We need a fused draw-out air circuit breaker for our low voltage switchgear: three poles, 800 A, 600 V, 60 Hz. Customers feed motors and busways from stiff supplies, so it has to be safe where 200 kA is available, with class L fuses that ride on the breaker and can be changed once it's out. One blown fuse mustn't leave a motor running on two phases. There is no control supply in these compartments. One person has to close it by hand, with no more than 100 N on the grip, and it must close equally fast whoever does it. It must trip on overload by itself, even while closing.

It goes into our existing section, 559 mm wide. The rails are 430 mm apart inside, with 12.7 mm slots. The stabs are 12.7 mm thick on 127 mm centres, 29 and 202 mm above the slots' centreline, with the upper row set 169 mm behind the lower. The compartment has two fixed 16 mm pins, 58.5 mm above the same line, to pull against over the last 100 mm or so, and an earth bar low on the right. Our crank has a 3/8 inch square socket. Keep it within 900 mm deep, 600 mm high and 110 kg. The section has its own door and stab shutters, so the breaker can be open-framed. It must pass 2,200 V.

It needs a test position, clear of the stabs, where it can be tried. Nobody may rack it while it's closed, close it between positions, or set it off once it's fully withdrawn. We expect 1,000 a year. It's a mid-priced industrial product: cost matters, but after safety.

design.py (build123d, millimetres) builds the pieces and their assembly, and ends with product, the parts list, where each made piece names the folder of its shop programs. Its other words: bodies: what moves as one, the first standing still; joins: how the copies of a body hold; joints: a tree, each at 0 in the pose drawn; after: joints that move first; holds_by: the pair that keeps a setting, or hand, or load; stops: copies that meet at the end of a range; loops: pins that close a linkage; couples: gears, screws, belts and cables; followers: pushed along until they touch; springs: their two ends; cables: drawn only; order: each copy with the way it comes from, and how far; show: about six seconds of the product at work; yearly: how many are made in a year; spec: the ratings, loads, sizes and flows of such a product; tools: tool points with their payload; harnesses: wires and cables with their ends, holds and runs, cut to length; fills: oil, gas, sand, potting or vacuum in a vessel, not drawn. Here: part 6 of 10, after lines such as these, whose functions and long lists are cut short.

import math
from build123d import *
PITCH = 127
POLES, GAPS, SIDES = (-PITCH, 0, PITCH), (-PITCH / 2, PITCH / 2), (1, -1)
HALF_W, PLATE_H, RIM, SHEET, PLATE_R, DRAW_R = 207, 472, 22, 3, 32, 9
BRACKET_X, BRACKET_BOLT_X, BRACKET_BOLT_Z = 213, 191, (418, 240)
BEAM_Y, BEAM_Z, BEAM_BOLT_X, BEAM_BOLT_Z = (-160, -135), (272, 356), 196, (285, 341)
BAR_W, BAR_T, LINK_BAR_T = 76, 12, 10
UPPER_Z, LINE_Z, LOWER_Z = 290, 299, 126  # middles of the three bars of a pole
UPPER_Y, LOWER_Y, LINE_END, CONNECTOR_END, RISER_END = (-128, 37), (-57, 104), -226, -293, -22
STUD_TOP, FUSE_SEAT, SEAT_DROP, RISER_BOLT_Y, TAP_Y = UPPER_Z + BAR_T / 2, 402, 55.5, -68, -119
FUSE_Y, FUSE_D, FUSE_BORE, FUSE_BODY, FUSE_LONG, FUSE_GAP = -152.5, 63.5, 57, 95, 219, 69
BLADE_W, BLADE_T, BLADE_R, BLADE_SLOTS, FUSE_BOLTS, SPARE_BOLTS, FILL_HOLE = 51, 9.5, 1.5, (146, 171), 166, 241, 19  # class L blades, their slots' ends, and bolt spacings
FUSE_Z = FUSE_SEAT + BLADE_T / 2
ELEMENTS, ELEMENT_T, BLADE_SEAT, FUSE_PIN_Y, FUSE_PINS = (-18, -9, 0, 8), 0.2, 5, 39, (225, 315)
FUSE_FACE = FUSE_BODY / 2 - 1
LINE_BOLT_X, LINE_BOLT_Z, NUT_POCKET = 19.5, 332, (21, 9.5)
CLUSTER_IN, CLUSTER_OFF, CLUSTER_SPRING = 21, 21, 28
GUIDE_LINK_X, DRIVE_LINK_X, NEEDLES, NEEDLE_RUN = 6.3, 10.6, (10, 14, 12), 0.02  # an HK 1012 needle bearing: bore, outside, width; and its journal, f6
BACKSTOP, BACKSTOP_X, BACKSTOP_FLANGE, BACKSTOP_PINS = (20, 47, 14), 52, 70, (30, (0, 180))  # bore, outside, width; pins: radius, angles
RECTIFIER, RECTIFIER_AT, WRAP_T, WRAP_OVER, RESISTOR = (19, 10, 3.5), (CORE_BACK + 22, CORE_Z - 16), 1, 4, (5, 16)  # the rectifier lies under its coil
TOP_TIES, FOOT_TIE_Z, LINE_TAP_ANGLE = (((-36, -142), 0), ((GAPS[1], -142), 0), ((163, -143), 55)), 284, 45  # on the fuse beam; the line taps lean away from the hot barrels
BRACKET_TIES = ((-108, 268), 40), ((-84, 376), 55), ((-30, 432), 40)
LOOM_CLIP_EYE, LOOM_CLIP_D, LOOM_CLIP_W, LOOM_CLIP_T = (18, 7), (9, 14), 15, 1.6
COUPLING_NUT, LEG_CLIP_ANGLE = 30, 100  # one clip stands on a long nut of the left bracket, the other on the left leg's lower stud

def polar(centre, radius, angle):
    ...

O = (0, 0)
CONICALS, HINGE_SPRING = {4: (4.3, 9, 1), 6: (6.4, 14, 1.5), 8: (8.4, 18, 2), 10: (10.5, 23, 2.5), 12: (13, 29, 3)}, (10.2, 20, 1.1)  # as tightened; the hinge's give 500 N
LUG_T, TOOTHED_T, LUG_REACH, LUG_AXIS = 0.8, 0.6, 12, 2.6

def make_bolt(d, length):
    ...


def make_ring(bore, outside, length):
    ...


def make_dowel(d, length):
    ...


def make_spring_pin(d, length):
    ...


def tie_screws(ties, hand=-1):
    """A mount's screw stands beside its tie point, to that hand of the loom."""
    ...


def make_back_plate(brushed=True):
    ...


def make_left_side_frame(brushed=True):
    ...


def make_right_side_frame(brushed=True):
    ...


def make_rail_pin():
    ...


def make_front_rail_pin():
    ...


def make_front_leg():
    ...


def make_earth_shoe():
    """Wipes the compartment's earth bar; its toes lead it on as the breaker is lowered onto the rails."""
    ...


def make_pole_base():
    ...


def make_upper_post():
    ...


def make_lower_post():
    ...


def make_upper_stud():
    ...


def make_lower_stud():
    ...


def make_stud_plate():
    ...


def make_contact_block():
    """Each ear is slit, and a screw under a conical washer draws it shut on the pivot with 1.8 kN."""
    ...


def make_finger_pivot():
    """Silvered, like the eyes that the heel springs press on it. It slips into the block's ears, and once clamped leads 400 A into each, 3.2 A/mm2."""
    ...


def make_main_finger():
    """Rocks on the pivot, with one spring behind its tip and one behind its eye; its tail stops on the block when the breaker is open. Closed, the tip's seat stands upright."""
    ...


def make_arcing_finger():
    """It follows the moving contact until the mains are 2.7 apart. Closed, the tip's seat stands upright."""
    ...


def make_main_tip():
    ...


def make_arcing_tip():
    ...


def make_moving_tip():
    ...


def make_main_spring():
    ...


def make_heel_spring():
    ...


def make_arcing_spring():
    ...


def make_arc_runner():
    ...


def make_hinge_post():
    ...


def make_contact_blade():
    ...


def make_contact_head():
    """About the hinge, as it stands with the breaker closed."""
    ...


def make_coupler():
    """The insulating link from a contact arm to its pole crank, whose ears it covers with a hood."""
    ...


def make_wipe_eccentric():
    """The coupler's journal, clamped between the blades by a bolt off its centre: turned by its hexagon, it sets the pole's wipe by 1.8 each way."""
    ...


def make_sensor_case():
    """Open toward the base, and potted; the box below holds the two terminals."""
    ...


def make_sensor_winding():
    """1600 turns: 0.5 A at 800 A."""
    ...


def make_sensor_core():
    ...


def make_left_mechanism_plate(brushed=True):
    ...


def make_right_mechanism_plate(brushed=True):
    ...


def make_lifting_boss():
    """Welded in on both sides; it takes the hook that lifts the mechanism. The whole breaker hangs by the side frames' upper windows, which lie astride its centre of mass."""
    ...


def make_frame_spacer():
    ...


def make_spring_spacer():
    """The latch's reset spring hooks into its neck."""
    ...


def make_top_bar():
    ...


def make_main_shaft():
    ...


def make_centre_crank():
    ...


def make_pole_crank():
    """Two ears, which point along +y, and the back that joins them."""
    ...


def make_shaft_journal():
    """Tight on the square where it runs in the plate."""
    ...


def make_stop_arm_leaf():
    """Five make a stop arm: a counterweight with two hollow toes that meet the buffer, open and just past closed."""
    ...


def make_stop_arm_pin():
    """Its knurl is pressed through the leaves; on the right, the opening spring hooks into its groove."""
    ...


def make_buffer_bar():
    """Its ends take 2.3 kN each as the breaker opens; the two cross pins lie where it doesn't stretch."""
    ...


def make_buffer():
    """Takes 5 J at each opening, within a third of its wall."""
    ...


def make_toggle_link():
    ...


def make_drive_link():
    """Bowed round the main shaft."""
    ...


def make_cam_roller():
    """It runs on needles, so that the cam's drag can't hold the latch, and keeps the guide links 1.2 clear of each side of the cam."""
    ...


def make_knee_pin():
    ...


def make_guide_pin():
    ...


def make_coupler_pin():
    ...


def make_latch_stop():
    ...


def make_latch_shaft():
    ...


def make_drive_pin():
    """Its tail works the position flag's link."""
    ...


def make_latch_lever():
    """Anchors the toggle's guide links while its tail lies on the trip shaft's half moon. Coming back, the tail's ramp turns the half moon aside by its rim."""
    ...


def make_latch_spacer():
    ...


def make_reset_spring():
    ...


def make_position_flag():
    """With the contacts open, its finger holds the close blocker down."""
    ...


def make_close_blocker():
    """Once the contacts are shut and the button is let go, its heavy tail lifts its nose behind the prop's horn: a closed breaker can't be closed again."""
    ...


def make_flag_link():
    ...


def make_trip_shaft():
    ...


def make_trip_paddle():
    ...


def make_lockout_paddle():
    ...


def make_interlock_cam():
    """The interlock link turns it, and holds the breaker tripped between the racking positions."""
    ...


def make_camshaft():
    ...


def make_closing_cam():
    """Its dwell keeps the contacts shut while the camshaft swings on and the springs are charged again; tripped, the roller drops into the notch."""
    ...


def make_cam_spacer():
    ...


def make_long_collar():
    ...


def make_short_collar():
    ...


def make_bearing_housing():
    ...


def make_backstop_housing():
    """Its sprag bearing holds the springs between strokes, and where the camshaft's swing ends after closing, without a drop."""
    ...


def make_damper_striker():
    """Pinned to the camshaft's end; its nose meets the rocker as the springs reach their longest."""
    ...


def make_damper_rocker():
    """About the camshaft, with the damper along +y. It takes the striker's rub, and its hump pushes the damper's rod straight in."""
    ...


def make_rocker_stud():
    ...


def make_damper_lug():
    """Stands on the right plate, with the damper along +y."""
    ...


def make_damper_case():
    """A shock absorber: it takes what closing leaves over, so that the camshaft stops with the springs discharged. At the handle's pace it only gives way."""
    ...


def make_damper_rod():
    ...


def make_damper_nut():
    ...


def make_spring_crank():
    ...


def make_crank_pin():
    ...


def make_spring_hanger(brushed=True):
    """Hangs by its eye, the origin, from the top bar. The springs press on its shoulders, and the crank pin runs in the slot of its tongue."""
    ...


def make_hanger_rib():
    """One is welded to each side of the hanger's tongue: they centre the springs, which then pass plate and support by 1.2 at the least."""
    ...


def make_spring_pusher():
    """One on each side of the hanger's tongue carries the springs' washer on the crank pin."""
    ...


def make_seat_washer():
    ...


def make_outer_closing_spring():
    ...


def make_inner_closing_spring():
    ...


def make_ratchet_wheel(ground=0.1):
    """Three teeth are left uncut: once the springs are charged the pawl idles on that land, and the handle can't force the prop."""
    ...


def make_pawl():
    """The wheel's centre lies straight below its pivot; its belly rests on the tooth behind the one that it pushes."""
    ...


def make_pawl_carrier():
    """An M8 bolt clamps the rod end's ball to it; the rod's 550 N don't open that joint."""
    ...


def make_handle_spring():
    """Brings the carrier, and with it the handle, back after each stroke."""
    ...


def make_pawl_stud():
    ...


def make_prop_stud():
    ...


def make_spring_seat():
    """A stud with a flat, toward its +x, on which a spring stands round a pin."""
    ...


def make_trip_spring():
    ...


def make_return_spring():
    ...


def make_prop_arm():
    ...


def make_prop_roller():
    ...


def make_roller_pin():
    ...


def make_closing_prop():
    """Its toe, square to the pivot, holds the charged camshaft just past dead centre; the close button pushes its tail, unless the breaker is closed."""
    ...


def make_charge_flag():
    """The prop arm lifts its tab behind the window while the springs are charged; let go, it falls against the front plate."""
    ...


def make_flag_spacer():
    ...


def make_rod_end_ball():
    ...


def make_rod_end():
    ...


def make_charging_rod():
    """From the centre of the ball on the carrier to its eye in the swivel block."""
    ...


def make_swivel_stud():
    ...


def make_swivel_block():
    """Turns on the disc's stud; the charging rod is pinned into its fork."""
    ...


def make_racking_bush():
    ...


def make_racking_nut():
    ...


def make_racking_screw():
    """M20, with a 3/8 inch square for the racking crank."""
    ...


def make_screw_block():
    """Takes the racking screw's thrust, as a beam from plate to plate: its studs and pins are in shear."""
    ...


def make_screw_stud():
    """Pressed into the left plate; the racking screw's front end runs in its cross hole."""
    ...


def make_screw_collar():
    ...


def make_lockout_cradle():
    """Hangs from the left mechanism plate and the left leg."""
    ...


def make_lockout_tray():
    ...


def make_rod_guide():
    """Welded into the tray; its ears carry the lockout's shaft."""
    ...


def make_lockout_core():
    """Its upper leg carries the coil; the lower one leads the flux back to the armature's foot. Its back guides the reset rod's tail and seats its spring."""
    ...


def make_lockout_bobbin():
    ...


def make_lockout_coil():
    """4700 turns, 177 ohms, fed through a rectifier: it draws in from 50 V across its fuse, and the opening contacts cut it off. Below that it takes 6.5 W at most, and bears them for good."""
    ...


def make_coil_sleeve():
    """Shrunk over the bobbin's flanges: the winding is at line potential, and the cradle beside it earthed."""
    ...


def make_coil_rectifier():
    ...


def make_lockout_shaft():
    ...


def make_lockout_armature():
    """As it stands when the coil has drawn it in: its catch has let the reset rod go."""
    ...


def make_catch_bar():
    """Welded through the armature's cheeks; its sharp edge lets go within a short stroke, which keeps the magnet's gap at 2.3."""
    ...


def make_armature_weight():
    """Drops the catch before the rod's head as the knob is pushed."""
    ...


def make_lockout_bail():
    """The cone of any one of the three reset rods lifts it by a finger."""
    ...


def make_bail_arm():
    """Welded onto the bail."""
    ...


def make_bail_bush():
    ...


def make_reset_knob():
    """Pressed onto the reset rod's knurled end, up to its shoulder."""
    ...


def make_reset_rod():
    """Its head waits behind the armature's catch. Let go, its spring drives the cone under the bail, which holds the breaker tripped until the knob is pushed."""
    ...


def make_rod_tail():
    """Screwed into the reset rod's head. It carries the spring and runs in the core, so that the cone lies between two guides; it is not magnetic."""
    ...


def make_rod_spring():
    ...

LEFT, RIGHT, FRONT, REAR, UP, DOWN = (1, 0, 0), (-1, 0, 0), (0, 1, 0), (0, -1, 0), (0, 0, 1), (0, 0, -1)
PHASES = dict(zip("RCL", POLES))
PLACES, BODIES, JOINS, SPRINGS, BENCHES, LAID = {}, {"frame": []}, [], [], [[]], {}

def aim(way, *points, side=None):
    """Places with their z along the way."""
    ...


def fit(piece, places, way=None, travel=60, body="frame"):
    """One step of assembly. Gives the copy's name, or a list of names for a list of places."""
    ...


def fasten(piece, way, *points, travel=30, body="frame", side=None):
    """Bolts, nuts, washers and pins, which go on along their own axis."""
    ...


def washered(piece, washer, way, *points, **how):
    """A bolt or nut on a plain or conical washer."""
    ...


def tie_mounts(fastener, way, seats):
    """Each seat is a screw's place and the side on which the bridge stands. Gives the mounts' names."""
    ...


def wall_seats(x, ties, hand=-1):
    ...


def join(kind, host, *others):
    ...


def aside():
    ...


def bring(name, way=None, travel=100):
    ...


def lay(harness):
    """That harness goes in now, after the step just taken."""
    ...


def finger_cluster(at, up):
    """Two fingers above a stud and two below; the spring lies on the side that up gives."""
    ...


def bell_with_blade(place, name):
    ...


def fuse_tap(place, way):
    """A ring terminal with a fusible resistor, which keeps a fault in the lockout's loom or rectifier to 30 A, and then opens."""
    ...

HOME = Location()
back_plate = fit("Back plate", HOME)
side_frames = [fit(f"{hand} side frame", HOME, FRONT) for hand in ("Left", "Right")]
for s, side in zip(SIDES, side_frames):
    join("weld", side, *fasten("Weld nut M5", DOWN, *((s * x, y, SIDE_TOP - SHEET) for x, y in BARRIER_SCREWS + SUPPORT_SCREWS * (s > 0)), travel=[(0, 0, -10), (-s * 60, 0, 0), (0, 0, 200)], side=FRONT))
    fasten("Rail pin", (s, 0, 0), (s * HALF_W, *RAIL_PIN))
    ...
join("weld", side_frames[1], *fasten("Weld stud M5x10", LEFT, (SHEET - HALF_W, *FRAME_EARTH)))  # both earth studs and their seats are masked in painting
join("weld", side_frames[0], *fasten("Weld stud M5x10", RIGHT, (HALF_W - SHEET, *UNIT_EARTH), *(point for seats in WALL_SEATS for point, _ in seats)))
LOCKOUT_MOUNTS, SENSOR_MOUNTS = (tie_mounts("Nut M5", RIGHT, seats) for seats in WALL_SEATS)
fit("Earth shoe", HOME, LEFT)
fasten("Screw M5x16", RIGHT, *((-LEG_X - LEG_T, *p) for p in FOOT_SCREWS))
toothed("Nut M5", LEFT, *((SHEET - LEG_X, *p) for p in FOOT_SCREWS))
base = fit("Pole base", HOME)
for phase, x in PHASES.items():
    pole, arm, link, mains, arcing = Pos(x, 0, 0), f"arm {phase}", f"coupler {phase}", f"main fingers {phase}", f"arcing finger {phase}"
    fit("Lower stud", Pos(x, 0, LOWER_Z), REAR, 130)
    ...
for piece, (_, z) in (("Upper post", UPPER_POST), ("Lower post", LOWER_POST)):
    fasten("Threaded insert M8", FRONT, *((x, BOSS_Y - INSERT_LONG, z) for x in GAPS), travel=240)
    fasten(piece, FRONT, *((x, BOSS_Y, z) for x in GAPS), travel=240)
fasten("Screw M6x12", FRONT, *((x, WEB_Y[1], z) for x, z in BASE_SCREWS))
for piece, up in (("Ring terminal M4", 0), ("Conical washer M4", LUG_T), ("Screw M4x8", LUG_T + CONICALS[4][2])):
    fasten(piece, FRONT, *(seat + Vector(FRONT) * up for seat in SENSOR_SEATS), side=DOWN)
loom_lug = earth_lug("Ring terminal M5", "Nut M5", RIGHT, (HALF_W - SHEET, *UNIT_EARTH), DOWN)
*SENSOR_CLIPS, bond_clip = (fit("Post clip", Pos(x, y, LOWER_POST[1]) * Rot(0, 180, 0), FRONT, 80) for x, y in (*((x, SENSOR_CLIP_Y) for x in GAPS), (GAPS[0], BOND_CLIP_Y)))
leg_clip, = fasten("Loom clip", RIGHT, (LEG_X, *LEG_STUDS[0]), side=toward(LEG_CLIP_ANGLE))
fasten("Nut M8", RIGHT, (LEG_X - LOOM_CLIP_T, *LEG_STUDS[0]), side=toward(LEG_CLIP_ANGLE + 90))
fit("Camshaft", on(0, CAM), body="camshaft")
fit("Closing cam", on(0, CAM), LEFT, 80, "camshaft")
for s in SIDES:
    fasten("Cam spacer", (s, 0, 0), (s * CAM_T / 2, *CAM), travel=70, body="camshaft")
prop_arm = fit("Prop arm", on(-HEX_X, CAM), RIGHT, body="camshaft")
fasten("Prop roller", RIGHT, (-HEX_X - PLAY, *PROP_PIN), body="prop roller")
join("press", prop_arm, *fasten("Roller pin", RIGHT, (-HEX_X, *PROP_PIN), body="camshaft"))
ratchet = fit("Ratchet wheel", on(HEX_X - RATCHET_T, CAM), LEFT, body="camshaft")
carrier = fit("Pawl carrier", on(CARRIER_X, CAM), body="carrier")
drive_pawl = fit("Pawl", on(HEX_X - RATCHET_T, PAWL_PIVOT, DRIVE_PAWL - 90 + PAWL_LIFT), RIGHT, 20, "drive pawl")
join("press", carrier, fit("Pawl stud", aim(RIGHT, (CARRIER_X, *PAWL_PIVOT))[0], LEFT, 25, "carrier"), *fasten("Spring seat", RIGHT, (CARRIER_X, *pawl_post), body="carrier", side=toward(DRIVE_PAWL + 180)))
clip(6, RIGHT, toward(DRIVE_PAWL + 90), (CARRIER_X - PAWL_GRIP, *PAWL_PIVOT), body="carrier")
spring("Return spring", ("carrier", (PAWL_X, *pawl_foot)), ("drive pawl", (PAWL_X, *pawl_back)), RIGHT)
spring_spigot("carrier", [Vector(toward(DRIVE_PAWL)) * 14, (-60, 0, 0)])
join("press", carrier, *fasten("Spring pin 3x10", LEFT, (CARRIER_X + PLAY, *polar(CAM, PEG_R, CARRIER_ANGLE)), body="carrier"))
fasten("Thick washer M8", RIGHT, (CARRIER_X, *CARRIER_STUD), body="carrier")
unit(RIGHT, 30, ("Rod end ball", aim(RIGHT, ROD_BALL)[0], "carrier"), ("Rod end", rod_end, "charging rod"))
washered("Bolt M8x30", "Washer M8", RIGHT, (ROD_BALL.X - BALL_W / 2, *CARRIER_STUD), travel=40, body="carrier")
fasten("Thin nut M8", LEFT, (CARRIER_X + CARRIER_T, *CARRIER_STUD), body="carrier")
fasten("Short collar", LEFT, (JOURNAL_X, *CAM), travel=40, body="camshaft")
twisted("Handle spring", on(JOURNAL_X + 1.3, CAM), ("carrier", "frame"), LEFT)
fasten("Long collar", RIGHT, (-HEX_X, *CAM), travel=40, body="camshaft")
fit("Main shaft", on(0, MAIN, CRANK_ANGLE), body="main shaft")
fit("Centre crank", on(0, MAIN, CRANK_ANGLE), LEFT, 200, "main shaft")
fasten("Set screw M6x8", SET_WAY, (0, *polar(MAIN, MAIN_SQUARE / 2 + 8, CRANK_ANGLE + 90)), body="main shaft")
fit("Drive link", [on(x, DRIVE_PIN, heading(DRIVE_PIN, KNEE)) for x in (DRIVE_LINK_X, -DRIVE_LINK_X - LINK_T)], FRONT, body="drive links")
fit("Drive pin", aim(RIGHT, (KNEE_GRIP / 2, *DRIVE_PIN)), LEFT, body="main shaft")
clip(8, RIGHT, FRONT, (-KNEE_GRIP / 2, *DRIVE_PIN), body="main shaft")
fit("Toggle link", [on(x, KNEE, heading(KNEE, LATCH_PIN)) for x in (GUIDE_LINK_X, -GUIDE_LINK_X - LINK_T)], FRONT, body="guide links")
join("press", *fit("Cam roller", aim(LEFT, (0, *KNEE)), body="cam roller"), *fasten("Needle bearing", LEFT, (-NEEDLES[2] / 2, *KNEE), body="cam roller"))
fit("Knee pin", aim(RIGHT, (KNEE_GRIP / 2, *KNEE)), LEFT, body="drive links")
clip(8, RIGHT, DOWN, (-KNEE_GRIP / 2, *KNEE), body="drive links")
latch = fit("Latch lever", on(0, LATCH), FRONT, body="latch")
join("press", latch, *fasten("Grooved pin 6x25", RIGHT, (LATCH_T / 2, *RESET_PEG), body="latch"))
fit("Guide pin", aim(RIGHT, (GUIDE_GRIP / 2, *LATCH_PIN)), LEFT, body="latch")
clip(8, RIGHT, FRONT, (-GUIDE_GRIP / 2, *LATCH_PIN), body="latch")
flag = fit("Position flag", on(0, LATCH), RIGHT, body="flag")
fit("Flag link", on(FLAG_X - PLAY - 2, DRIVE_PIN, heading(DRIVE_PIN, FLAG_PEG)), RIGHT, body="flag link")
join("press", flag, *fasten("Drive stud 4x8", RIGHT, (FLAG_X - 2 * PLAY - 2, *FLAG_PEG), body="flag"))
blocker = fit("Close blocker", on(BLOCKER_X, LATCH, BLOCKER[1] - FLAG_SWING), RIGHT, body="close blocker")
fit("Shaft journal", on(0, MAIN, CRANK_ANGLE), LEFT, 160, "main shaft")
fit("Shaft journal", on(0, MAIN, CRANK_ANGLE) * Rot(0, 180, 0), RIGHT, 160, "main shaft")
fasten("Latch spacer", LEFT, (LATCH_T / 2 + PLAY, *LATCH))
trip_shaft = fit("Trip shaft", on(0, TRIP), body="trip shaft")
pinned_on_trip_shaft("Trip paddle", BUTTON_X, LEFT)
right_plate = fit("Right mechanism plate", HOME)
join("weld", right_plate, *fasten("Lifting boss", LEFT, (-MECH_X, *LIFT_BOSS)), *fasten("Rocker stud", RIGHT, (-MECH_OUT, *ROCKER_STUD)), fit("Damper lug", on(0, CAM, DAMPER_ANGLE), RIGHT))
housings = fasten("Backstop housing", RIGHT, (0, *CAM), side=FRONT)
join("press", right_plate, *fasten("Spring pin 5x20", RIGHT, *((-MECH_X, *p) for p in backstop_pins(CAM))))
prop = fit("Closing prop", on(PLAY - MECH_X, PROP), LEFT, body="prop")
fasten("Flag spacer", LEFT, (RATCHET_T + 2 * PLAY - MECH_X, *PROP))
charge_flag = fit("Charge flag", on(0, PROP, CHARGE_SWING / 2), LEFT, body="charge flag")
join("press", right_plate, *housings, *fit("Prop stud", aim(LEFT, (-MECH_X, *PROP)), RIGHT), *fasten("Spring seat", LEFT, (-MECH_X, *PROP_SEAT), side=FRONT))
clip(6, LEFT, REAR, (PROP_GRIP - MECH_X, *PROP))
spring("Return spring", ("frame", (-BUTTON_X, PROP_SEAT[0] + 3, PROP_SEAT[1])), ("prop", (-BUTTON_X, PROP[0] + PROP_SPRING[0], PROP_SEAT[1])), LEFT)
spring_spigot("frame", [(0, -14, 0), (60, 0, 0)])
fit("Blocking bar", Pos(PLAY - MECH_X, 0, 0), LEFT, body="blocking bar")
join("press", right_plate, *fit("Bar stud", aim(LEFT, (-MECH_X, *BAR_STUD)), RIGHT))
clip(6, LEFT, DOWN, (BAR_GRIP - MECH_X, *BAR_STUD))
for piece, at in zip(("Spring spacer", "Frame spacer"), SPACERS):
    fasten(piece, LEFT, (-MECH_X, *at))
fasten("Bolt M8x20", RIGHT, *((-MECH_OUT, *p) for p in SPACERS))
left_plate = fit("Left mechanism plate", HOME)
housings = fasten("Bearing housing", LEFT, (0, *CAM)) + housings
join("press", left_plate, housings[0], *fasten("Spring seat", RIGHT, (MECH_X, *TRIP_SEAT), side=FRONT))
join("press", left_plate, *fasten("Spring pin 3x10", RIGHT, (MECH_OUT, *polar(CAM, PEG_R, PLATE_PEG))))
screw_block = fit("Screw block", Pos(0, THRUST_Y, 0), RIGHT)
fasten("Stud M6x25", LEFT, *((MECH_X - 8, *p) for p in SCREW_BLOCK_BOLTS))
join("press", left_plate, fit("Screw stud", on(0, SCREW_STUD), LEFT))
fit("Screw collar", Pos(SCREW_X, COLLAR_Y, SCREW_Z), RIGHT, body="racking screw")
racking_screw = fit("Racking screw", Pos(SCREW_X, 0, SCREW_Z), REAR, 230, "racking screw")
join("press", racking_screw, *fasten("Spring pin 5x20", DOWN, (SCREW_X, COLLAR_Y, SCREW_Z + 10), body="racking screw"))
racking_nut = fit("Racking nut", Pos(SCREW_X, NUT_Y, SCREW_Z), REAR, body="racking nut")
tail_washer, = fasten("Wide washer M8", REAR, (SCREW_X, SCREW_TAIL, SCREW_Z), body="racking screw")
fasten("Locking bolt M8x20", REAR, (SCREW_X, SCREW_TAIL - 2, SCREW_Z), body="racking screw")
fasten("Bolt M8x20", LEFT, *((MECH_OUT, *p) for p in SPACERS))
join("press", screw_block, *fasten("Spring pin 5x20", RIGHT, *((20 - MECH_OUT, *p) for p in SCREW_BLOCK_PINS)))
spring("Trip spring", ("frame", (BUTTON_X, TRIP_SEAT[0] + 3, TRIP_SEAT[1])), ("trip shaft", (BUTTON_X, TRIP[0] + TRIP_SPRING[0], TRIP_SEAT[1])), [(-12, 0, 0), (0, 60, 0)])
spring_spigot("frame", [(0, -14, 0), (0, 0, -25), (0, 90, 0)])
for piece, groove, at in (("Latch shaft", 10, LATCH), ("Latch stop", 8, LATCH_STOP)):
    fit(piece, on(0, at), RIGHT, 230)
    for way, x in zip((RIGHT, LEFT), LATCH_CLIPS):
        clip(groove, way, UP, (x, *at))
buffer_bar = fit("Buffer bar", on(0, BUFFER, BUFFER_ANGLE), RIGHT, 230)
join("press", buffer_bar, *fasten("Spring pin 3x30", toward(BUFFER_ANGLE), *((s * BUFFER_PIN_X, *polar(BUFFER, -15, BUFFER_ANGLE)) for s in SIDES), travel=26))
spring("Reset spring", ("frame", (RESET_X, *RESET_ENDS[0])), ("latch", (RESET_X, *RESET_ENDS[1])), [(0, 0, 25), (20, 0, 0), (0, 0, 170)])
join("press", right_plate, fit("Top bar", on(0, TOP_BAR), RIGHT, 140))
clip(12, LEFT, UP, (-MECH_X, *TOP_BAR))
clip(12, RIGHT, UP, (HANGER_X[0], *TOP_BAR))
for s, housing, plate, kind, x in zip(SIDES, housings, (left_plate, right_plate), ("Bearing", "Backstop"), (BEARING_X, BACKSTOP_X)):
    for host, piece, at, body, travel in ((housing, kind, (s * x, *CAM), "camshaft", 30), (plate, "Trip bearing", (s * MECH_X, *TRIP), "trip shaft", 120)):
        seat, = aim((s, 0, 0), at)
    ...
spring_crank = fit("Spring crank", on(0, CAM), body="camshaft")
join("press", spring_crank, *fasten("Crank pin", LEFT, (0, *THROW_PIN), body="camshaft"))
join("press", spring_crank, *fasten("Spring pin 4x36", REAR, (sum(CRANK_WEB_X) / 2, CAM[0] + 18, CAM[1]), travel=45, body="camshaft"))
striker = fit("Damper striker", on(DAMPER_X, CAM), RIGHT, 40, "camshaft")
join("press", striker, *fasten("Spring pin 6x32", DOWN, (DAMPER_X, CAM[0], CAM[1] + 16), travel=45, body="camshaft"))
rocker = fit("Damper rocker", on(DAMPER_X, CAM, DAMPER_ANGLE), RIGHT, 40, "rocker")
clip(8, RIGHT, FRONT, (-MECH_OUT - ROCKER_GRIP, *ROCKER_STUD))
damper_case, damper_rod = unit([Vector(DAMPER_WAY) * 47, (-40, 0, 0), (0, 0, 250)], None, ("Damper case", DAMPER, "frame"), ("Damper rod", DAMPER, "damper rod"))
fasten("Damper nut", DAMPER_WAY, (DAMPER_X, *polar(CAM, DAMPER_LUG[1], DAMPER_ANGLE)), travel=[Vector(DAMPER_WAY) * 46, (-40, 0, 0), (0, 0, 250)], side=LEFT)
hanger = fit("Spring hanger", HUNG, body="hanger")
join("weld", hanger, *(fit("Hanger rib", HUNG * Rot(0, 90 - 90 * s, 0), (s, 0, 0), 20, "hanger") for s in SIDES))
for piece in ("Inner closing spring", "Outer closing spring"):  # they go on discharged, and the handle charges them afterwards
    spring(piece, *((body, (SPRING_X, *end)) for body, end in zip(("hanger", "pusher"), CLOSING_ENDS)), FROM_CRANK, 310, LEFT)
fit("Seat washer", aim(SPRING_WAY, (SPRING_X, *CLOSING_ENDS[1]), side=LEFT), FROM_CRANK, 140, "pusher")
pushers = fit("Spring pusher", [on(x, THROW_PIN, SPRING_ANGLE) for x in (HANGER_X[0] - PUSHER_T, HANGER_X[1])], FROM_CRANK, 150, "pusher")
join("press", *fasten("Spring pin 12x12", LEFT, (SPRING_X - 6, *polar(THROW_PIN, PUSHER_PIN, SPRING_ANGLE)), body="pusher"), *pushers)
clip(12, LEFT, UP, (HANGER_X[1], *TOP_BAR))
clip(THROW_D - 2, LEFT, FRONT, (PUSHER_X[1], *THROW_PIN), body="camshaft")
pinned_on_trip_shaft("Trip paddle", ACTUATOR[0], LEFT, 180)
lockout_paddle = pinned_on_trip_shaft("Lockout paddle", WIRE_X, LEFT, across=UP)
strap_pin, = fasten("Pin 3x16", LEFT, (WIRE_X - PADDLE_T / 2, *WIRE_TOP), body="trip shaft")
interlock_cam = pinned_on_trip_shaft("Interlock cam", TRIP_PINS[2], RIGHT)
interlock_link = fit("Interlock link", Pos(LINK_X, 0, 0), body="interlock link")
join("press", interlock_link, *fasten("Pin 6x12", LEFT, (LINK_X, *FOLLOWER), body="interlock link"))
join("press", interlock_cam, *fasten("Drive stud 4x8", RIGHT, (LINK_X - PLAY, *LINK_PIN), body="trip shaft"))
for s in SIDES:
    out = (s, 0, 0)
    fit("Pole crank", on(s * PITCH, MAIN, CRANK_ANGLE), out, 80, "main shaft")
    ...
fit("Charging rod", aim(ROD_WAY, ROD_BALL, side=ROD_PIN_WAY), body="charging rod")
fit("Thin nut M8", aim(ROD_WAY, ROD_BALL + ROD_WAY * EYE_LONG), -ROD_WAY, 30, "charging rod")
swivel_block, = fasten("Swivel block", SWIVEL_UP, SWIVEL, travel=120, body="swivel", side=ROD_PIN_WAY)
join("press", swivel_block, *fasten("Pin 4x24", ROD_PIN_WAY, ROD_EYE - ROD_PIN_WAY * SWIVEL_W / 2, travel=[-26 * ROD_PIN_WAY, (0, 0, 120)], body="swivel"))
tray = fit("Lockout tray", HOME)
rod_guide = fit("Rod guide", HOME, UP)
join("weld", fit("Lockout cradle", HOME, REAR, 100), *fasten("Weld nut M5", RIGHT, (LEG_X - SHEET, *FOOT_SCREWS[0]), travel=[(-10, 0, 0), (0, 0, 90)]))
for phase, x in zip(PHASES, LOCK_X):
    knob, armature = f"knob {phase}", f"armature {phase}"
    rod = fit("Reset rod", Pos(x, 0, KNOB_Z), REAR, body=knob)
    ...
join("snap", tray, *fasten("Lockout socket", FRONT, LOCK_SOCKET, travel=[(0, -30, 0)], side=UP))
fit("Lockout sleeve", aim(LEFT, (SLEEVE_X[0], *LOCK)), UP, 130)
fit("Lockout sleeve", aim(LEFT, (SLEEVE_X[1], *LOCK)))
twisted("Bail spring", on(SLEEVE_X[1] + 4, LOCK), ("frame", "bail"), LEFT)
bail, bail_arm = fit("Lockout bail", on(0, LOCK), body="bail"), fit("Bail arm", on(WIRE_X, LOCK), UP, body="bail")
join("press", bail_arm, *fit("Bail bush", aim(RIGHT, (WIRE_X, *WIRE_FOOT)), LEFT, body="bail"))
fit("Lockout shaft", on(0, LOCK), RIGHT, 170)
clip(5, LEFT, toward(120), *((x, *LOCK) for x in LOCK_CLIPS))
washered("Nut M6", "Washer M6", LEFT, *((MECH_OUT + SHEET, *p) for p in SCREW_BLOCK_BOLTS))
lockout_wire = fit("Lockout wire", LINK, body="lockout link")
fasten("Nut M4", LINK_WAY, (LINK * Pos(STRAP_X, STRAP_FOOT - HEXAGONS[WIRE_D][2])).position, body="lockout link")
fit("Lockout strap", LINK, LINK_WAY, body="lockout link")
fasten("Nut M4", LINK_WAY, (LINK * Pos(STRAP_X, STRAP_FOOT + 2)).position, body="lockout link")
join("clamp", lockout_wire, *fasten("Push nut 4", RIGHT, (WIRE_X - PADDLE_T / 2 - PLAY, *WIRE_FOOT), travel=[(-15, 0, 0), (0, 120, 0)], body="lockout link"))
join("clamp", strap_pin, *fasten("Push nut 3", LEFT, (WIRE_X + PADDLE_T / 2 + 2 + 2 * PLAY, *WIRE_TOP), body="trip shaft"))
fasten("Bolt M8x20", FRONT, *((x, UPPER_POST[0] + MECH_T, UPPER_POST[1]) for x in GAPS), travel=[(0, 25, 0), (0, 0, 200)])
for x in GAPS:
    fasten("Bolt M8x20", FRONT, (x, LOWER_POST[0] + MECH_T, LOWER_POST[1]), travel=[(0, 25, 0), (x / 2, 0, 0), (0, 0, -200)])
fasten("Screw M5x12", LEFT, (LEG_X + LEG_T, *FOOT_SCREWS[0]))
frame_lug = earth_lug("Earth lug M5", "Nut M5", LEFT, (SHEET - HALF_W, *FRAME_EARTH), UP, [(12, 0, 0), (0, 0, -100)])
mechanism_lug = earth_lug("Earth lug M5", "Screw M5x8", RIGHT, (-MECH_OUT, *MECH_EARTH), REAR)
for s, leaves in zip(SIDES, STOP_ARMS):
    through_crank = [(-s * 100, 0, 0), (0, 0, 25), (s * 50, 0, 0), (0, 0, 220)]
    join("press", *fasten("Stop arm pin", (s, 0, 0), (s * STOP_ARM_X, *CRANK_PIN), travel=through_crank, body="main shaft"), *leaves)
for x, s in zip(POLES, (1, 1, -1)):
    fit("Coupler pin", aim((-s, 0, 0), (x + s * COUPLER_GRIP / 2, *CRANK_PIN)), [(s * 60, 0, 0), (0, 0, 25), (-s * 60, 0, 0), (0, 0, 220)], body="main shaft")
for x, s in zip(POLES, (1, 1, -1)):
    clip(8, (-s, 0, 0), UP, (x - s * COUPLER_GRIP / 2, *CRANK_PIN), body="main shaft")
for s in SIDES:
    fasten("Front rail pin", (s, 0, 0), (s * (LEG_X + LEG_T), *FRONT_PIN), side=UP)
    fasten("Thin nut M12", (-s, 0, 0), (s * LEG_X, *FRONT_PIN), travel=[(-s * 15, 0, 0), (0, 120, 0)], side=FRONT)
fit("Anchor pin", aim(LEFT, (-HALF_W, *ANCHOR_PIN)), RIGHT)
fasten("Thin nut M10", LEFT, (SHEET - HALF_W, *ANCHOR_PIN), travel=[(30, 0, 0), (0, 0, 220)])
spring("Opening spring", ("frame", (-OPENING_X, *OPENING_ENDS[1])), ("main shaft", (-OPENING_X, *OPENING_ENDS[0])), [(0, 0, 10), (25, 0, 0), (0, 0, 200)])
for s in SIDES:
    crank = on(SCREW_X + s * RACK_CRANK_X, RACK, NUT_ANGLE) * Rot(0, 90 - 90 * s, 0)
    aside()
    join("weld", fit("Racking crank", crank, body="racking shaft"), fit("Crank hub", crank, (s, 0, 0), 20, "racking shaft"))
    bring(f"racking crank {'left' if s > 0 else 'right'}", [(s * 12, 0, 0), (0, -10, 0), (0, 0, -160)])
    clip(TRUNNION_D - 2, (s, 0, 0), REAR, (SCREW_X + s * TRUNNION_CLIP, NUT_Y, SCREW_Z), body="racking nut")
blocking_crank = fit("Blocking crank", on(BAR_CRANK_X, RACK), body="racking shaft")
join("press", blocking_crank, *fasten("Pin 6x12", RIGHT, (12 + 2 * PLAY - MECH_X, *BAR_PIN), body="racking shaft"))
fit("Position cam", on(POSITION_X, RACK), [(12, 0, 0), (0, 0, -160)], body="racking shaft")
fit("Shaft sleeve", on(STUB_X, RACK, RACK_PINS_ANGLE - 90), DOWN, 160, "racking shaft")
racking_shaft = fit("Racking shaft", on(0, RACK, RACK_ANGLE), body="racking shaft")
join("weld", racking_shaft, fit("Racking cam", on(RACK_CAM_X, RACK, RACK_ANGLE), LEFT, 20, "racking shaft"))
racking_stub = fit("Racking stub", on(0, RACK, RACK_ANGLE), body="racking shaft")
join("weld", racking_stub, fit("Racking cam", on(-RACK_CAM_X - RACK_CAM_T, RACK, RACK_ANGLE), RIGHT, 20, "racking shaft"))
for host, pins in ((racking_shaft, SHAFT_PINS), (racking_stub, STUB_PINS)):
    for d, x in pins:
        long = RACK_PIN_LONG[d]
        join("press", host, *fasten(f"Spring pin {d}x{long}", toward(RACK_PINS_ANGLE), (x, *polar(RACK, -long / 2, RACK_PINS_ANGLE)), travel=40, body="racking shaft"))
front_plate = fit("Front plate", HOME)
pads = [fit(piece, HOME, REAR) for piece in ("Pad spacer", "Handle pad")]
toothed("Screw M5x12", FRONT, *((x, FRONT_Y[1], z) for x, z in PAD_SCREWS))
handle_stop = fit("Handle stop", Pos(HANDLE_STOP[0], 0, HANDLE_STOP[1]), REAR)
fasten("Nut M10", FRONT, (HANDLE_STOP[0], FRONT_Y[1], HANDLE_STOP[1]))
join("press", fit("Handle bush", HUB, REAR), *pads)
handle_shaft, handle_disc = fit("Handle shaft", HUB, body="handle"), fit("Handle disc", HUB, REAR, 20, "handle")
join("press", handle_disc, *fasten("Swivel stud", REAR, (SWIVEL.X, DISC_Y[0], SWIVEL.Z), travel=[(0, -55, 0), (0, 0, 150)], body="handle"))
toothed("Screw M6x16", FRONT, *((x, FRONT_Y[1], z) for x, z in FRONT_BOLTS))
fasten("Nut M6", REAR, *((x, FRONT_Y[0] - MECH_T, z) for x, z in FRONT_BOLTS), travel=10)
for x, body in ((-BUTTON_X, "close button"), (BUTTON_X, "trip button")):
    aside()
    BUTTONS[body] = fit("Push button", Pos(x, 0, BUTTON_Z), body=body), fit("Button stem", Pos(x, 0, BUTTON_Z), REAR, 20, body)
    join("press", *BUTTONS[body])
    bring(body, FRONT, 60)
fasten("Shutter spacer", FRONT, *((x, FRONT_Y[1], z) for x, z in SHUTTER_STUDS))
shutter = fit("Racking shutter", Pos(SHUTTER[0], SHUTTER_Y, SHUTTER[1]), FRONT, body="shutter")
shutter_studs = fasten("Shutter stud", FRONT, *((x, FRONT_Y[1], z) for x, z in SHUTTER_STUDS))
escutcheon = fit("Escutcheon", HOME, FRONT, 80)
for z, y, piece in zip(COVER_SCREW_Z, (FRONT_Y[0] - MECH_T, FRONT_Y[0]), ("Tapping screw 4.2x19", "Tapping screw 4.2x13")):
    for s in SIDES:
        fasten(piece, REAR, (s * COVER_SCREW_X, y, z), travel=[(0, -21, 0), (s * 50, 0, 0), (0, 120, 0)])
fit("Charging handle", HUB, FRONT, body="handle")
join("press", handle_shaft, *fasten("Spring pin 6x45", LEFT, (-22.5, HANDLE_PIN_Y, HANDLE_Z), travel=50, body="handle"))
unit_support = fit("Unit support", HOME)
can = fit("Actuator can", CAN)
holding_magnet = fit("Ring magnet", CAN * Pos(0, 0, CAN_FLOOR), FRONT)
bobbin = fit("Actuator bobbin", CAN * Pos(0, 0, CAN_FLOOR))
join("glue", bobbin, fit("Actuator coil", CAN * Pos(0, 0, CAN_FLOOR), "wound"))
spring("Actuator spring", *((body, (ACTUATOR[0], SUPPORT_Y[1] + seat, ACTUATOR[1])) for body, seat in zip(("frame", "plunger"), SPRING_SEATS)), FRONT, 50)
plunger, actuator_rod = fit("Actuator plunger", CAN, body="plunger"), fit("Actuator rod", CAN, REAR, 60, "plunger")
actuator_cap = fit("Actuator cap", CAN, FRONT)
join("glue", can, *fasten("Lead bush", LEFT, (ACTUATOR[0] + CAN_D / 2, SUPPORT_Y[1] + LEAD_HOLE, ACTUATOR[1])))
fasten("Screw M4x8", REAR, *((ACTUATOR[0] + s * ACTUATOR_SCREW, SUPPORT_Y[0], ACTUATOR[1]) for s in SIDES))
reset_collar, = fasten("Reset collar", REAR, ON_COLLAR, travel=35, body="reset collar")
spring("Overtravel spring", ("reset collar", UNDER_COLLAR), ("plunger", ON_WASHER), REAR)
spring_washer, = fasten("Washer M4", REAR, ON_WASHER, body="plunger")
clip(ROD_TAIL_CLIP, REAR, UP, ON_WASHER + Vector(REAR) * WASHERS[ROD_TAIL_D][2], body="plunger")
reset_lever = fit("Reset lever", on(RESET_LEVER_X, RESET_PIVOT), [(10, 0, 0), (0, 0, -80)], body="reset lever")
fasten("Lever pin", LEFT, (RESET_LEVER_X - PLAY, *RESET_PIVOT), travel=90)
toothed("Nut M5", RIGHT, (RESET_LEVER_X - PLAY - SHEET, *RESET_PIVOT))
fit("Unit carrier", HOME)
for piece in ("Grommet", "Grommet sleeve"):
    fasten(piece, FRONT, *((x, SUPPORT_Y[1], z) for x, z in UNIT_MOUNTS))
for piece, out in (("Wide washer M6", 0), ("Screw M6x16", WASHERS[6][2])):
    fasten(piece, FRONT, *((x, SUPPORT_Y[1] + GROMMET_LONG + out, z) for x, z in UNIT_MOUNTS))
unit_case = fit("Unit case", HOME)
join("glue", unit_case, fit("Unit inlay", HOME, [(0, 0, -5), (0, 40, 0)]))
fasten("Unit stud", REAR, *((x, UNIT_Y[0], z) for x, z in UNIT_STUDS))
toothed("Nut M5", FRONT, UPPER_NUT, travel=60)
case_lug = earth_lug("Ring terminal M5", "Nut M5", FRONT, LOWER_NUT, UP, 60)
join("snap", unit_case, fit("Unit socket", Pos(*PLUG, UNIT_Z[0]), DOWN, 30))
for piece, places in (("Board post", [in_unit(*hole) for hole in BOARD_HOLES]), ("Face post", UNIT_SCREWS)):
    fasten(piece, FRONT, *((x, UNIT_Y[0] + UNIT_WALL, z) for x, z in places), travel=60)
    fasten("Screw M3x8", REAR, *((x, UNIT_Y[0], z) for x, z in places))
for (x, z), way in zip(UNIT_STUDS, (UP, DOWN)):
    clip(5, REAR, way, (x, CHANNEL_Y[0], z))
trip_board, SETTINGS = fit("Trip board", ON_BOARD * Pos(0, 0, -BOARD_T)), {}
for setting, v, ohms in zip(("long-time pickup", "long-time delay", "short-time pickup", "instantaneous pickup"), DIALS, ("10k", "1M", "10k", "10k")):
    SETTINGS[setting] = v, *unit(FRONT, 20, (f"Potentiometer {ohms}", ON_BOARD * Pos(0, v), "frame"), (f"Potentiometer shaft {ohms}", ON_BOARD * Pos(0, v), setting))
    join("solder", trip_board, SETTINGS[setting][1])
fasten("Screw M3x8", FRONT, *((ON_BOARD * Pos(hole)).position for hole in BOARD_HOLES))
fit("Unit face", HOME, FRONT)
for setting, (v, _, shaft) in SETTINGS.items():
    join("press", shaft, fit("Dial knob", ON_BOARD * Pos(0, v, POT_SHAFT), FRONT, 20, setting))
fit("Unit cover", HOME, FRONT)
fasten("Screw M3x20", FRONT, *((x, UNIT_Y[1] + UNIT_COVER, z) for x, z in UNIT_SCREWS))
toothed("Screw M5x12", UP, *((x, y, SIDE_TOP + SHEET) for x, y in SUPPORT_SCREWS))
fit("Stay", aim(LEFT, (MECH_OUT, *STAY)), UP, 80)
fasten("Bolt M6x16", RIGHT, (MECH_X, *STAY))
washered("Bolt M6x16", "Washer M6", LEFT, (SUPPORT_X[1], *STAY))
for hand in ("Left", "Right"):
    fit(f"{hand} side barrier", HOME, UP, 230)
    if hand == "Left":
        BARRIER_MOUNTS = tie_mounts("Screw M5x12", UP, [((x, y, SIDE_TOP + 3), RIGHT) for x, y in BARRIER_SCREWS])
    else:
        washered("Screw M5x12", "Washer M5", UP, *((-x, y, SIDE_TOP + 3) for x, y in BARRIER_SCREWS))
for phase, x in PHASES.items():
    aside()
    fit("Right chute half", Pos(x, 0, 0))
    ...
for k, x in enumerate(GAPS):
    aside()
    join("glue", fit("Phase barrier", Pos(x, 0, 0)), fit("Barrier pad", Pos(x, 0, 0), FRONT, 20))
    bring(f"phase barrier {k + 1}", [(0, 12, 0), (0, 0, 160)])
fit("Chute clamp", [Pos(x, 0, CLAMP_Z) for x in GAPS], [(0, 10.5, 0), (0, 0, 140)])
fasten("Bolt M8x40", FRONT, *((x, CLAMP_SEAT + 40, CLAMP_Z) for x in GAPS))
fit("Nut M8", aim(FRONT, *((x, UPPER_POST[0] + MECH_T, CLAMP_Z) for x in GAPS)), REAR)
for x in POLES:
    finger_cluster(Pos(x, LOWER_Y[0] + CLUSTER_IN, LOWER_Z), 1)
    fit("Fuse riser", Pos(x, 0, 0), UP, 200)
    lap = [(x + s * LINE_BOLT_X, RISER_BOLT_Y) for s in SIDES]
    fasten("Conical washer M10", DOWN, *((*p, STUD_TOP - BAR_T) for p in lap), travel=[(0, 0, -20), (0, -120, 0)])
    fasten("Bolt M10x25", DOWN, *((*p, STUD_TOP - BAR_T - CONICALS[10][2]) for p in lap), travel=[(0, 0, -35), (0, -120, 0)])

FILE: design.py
BRACKET_SEATS = wall_seats(BRACKET_X - SHEET, BRACKET_TIES)
join("weld", fit("Left fuse bracket", HOME), *fasten("Weld stud M5x10", RIGHT, *(point for point, _ in BRACKET_SEATS)))
BRACKET_MOUNTS = tie_mounts("Nut M5", RIGHT, BRACKET_SEATS)
bring("left fuse bracket", REAR, 160)
fit("Right fuse bracket", HOME, REAR)
for s, upper in zip(SIDES, (("Bolt M8x20", "Coupling nut M8"), ("Bolt M8x50", "Nut M8"))):  # the long nut is a post for the lockout loom's clip
    for z, (bolt, nut), up in zip(BRACKET_BOLT_Z, (upper, ("Bolt M8x16", "Nut M8")), (120, -260)):
        fasten(bolt, REAR, (s * BRACKET_BOLT_X, -SHEET, z), travel=55, side=UP)
        fasten(nut, FRONT, (s * BRACKET_BOLT_X, SHEET, z), travel=[(0, 90, 0), (0, 0, up)], side=UP)
aside()
fit("Fuse beam", HOME)
LINE_MOUNTS = tie_mounts("Screw M5x12", UP, [((*screw, BEAM_Z[1]), polar(O, 1, angle + 90)) for screw, (_, angle) in zip(tie_screws(TOP_TIES), TOP_TIES)])
LOAD_MOUNTS = tie_mounts("Screw M5x12", FRONT, [((x, BEAM_Y[1], FOOT_TIE_Z), DOWN) for x in GAPS])
bring("fuse beam", REAR, 60)
for piece, way, y in (("Wide washer M8", REAR, BEAM_Y[0]), ("Bolt M8x40", REAR, BEAM_Y[0] - 2), ("Nut M8", FRONT, BEAM_Y[1] + SHEET)):
    fasten(piece, way, *((s * BEAM_BOLT_X, y, z) for s in SIDES for z in BEAM_BOLT_Z), travel=45)
LINE_FACE = BEAM_Y[0] - BAR_T - LINK_BAR_T
for phase, x in PHASES.items():
    aside()  # the bars are clamped metal to metal; second nuts hold them to the beam
    fit("Line stud", Pos(x, 0, 0))
    fit("Fuse connector", Pos(x, 0, 0), REAR)
    for piece, out in (("Conical washer M10", 0), ("Bolt M10x65", CONICALS[10][2])):
        fasten(piece, REAR, *((x + s * LINE_BOLT_X, LINE_FACE - out, LINE_BOLT_Z) for s in SIDES), travel=70, side=LEFT)
    fasten("Nut M10", FRONT, *((x + s * LINE_BOLT_X, BEAM_Y[0], LINE_BOLT_Z) for s in SIDES), travel=50, side=LEFT)
    bring(f"line bars {phase}", REAR, 60)
    from_above = [(0, 20, 0), (0, 0, 200)]
    washered("Nut M10", "Washer M10", FRONT, *((x + s * LINE_BOLT_X, BEAM_Y[1], LINE_BOLT_Z) for s in SIDES), travel=from_above, side=LEFT)
    for piece, out in (("Toothed lock washer M5", 0), ("Screw M5x55", TOOTHED_T)):
        fasten(piece, REAR, (x, LINE_FACE - out, LINE_BOLT_Z), travel=70)
    fit("Finger guide", Pos(x, 0, 0), REAR, 80)
    finger_cluster(Pos(x + CLUSTER_OFF, LINE_END + CLUSTER_IN, LINE_Z), -1)

# The lockout loom goes on before the fuses cover its taps
LINE_TAPS, LOAD_TAPS, OVER_SCREW, TAP_LEAN = [], [], [(0, 12, 0), (0, 0, 200)], Vector(UP).rotate(Axis.Y, LINE_TAP_ANGLE)
for x in POLES:
    LOAD_TAPS.append(fuse_tap(aim(DOWN, (x, TAP_Y, STUD_TOP - BAR_T), side=LEFT)[0], DOWN))
    fasten("Screw M5x12", DOWN, (x, TAP_Y, STUD_TOP - BAR_T - LUG_T))
    LINE_TAPS.append(fuse_tap(aim(FRONT, (x, BEAM_Y[1], LINE_BOLT_Z), side=TAP_LEAN)[0], OVER_SCREW))
    fasten("Nut M5", FRONT, (x, BEAM_Y[1] + LUG_T, LINE_BOLT_Z), travel=OVER_SCREW, side=UP)
shoulder_clip, _ = (fasten(piece, FRONT, (BRACKET_BOLT_X, SHEET + COUPLING_NUT + out, BRACKET_BOLT_Z[0]), travel=[(0, 30, 0), (60, 0, 0)], side=side)[0]
                    for piece, out, side in (("Loom clip", 0, LEFT), ("Bolt M8x16", LOOM_CLIP_T, UP)))
lay("Lockout loom")
for phase, x in PHASES.items():
    aside()
    fuse = Pos(x, FUSE_Y, FUSE_Z)
    ends = [bell_with_blade(fuse, f"front bell {phase}")]
    elements = fit("Fuse element", [fuse * Pos(0, 0, z) for z in ELEMENTS], REAR)
    ends.append(bell_with_blade(fuse * Rot(0, 0, 180), f"rear bell {phase}"))
    tube = fit("Fuse tube", fuse, REAR, 170)
    join("glue", tube, *ends)  # sealed with epoxy
    for s, end in zip(SIDES, ends):
        join("solder", end, *elements)
        join("press", end, *fasten("Fuse plug", (0, s, 0), (x, FUSE_Y + s * FUSE_FACE, FUSE_Z + FILL_HOLE)))
        for u, w in (polar(O, 1, angle) for angle in FUSE_PINS):
            join("press", end, *fasten("Spring pin 3x10", (u, 0, w), Vector(x, FUSE_Y + s * FUSE_PIN_Y, FUSE_Z) + Vector(u, 0, w) * (FUSE_D / 2 - 10)))
    bring(f"fuse {phase}", UP, 100)
    washered("Bolt M12x40", "Conical washer M12", UP, *((x, FUSE_Y + s * FUSE_BOLTS / 2, FUSE_SEAT + BLADE_T) for s in SIDES), travel=50)
    for s in SIDES:
        washered("Nut M12", "Washer M12", DOWN, (x, FUSE_Y + s * FUSE_BOLTS / 2, FUSE_SEAT - LINK_BAR_T), travel=[(0, 0, -20), (-math.copysign(PITCH / 2, x), 0, 0), (0, 0, 160)], side=LEFT)

def copies(piece, shape):
    return [place * shape for place in PLACES[piece]]


if __name__ == "__main__":
    assembly = Compound(children=[
        *copies("Back plate", make_back_plate()),  # Back plate
        *copies("Left side frame", make_left_side_frame()),  # Left side frame
        *copies("Right side frame", make_right_side_frame()),  # Right side frame
        *copies("Rail pin", make_rail_pin()),  # Rail pin
        *copies("Front rail pin", make_front_rail_pin()),  # Front rail pin
        *copies("Racking bush", make_racking_bush()),  # Racking bush
        *copies("Pole base", make_pole_base()),  # Pole base
        *copies("Lower stud", make_lower_stud()),  # Lower stud
        *copies("Sensor core", make_sensor_core()),  # Sensor core
        *copies("Sensor winding", make_sensor_winding()),  # Sensor winding
        *copies("Sensor case", make_sensor_case()),  # Sensor case
        *copies("Contact block", make_contact_block()),  # Contact block
        *copies("Main spring", make_main_spring()),  # Main spring
        *copies("Heel spring", make_heel_spring()),  # Heel spring
        *copies("Finger pivot", make_finger_pivot()),  # Finger pivot
        *copies("Main finger", make_main_finger()),  # Main finger
        *copies("Main tip", make_main_tip()),  # Main tip
        *copies("Arcing finger", make_arcing_finger()),  # Arcing finger
        *copies("Arcing spring", make_arcing_spring()),  # Arcing spring
        *copies("Arcing tip", make_arcing_tip()),  # Arcing tip
        *copies("Upper stud", make_upper_stud()),  # Upper stud
        *copies("Arc runner", make_arc_runner()),  # Arc runner
        *copies("Contact head", make_contact_head()),  # Contact head
        *copies("Moving tip", make_moving_tip()),  # Moving tip
        *copies("Contact blade", make_contact_blade()),  # Contact blade
        *copies("Hinge post", make_hinge_post()),  # Hinge post
        *copies("Hinge bolt", make_bolt(10, 70)),  # Hinge bolt
        *copies("Coupler", make_coupler()),  # Coupler
        *copies("Wipe eccentric", make_wipe_eccentric()),  # Wipe eccentric
        *copies("Coupler pin", make_coupler_pin()),  # Coupler pin
        *copies("Stud plate", make_stud_plate()),  # Stud plate
        *copies("Upper post", make_upper_post()),  # Upper post
        *copies("Lower post", make_lower_post()),  # Lower post
        *copies("Camshaft", make_camshaft()),  # Camshaft
        *copies("Closing cam", make_closing_cam()),  # Closing cam
        *copies("Cam spacer", make_cam_spacer()),  # Cam spacer
        *copies("Prop arm", make_prop_arm()),  # Prop arm
        *copies("Prop roller", make_prop_roller()),  # Prop roller
        *copies("Roller pin", make_roller_pin()),  # Roller pin
        *copies("Ratchet wheel", make_ratchet_wheel()),  # Ratchet wheel
        *copies("Pawl carrier", make_pawl_carrier()),  # Pawl carrier
        *copies("Pawl", make_pawl()),  # Pawl
        *copies("Pawl stud", make_pawl_stud()),  # Pawl stud
        *copies("Backstop housing", make_backstop_housing()),  # Backstop housing
        *copies("Damper striker", make_damper_striker()),  # Damper striker
        *copies("Damper rocker", make_damper_rocker()),  # Damper rocker
        *copies("Rocker stud", make_rocker_stud()),  # Rocker stud
        *copies("Damper lug", make_damper_lug()),  # Damper lug
        *copies("Damper case", make_damper_case()),  # Damper case
        *copies("Damper rod", make_damper_rod()),  # Damper rod
        *copies("Damper nut", make_damper_nut()),  # Damper nut
        *copies("Trip spring", make_trip_spring()),  # Trip spring
        *copies("Prop stud", make_prop_stud()),  # Prop stud
        *copies("Spring seat", make_spring_seat()),  # Spring seat
        *copies("Return spring", make_return_spring()),  # Return spring
        *copies("Rod end ball", make_rod_end_ball()),  # Rod end ball
        *copies("Rod end", make_rod_end()),  # Rod end
        *copies("Short collar", make_short_collar()),  # Short collar
        *copies("Handle spring", make_handle_spring()),  # Handle spring
        *copies("Long collar", make_long_collar()),  # Long collar
        *copies("Main shaft", make_main_shaft()),  # Main shaft
        *copies("Centre crank", make_centre_crank()),  # Centre crank
        *copies("Toggle link", make_toggle_link()),  # Toggle link
        *copies("Drive link", make_drive_link()),  # Drive link
        *copies("Drive pin", make_drive_pin()),  # Drive pin
        *copies("Cam roller", make_cam_roller()),  # Cam roller
        *copies("Needle bearing", make_ring(*NEEDLES)),  # Needle bearing
        *copies("Knee pin", make_knee_pin()),  # Knee pin
        *copies("Latch lever", make_latch_lever()),  # Latch lever
        *copies("Guide pin", make_guide_pin()),  # Guide pin
        *copies("Position flag", make_position_flag()),  # Position flag
        *copies("Flag link", make_flag_link()),  # Flag link
        *copies("Close blocker", make_close_blocker()),  # Close blocker
        *copies("Shaft journal", make_shaft_journal()),  # Shaft journal
        *copies("Latch spacer", make_latch_spacer()),  # Latch spacer
        *copies("Trip shaft", make_trip_shaft()),  # Trip shaft
        *copies("Trip paddle", make_trip_paddle()),  # Trip paddle
        *copies("Right mechanism plate", make_right_mechanism_plate()),  # Right mechanism plate
        *copies("Lifting boss", make_lifting_boss()),  # Lifting boss
        *copies("Bearing housing", make_bearing_housing()),  # Bearing housing
        *copies("Closing prop", make_closing_prop()),  # Closing prop
        *copies("Flag spacer", make_flag_spacer()),  # Flag spacer
        *copies("Charge flag", make_charge_flag()),  # Charge flag
        *copies("Frame spacer", make_frame_spacer()),  # Frame spacer
        *copies("Spring spacer", make_spring_spacer()),  # Spring spacer
        *copies("Left mechanism plate", make_left_mechanism_plate()),  # Left mechanism plate
        *copies("Screw block", make_screw_block()),  # Screw block
        *copies("Screw stud", make_screw_stud()),  # Screw stud
        *copies("Screw collar", make_screw_collar()),  # Screw collar
        *copies("Racking screw", make_racking_screw()),  # Racking screw
        *copies("Racking nut", make_racking_nut()),  # Racking nut
        *copies("Latch shaft", make_latch_shaft()),  # Latch shaft
        *copies("Latch stop", make_latch_stop()),  # Latch stop
        *copies("Reset spring", make_reset_spring()),  # Reset spring
        *copies("Buffer bar", make_buffer_bar()),  # Buffer bar
        *copies("Top bar", make_top_bar()),  # Top bar
        *copies("Bearing outer ring", make_ring(27.6, 42, 12)),  # Bearing outer ring
        *copies("Bearing inner ring", make_ring(20, 27, 12)),  # Bearing inner ring
        *copies("Spring pin 5x20", make_spring_pin(5, 20)),  # Spring pin 5x20
        *copies("Trip bearing inner ring", make_ring(12, 14.9, 5)),  # Trip bearing inner ring
        *copies("Trip bearing outer ring", make_ring(15, 21, 5)),  # Trip bearing outer ring
        *copies("Backstop inner ring", make_ring(BACKSTOP[0], 30, BACKSTOP[2])),  # Backstop inner ring
        *copies("Backstop outer ring", make_ring(30.1, *BACKSTOP[1:])),  # Backstop outer ring
        *copies("Spring crank", make_spring_crank()),  # Spring crank
        *copies("Crank pin", make_crank_pin()),  # Crank pin
        *copies("Inner closing spring", make_inner_closing_spring()),  # Inner closing spring
        *copies("Outer closing spring", make_outer_closing_spring()),  # Outer closing spring
        *copies("Spring hanger", make_spring_hanger()),  # Spring hanger
        *copies("Hanger rib", make_hanger_rib()),  # Hanger rib
        *copies("Spring pusher", make_spring_pusher()),  # Spring pusher
        *copies("Seat washer", make_seat_washer()),  # Seat washer
        *copies("Lockout paddle", make_lockout_paddle()),  # Lockout paddle
        *copies("Interlock cam", make_interlock_cam()),  # Interlock cam
        *copies("Pole crank", make_pole_crank()),  # Pole crank
        *copies("Buffer", make_buffer()),  # Buffer
        *copies("Stop arm leaf", make_stop_arm_leaf()),  # Stop arm leaf
        *copies("Stop arm pin", make_stop_arm_pin()),  # Stop arm pin
        *copies("Charging rod", make_charging_rod()),  # Charging rod
        *copies("Swivel block", make_swivel_block()),  # Swivel block
        *copies("Swivel stud", make_swivel_stud()),  # Swivel stud
        *copies("Front leg", make_front_leg()),  # Front leg
        *copies("Earth shoe", make_earth_shoe()),  # Earth shoe
        *copies("Lockout tray", make_lockout_tray()),  # Lockout tray
        *copies("Rod guide", make_rod_guide()),  # Rod guide
        *copies("Lockout cradle", make_lockout_cradle()),  # Lockout cradle
        *copies("Rod spring", make_rod_spring()),  # Rod spring
        *copies("Lockout bobbin", make_lockout_bobbin()),  # Lockout bobbin
        *copies("Lockout coil", make_lockout_coil()),  # Lockout coil
        *copies("Coil rectifier", make_coil_rectifier()),  # Coil rectifier
        *copies("Coil sleeve", make_coil_sleeve()),  # Coil sleeve
        *copies("Tap resistor", make_dowel(*RESISTOR)),  # Tap resistor
        *copies("Lockout core", make_lockout_core()),  # Lockout core
        *copies("Reset knob", make_reset_knob()),  # Reset knob
        *copies("Reset rod", make_reset_rod()),  # Reset rod
        *copies("Rod tail", make_rod_tail()),  # Rod tail
        *copies("Lockout armature", make_lockout_armature()),  # Lockout armature
        *copies("Catch bar", make_catch_bar()),  # Catch bar
        *copies("Armature weight", make_armature_weight()),  # Armature weight
        *copies("Lockout bail", make_lockout_bail()),  # Lockout bail
        *copies("Bail arm", make_bail_arm()),  # Bail arm
        *copies("Bail bush", make_bail_bush()),  # Bail bush
        *copies("Lockout shaft", make_lockout_shaft()),  # Lockout shaft
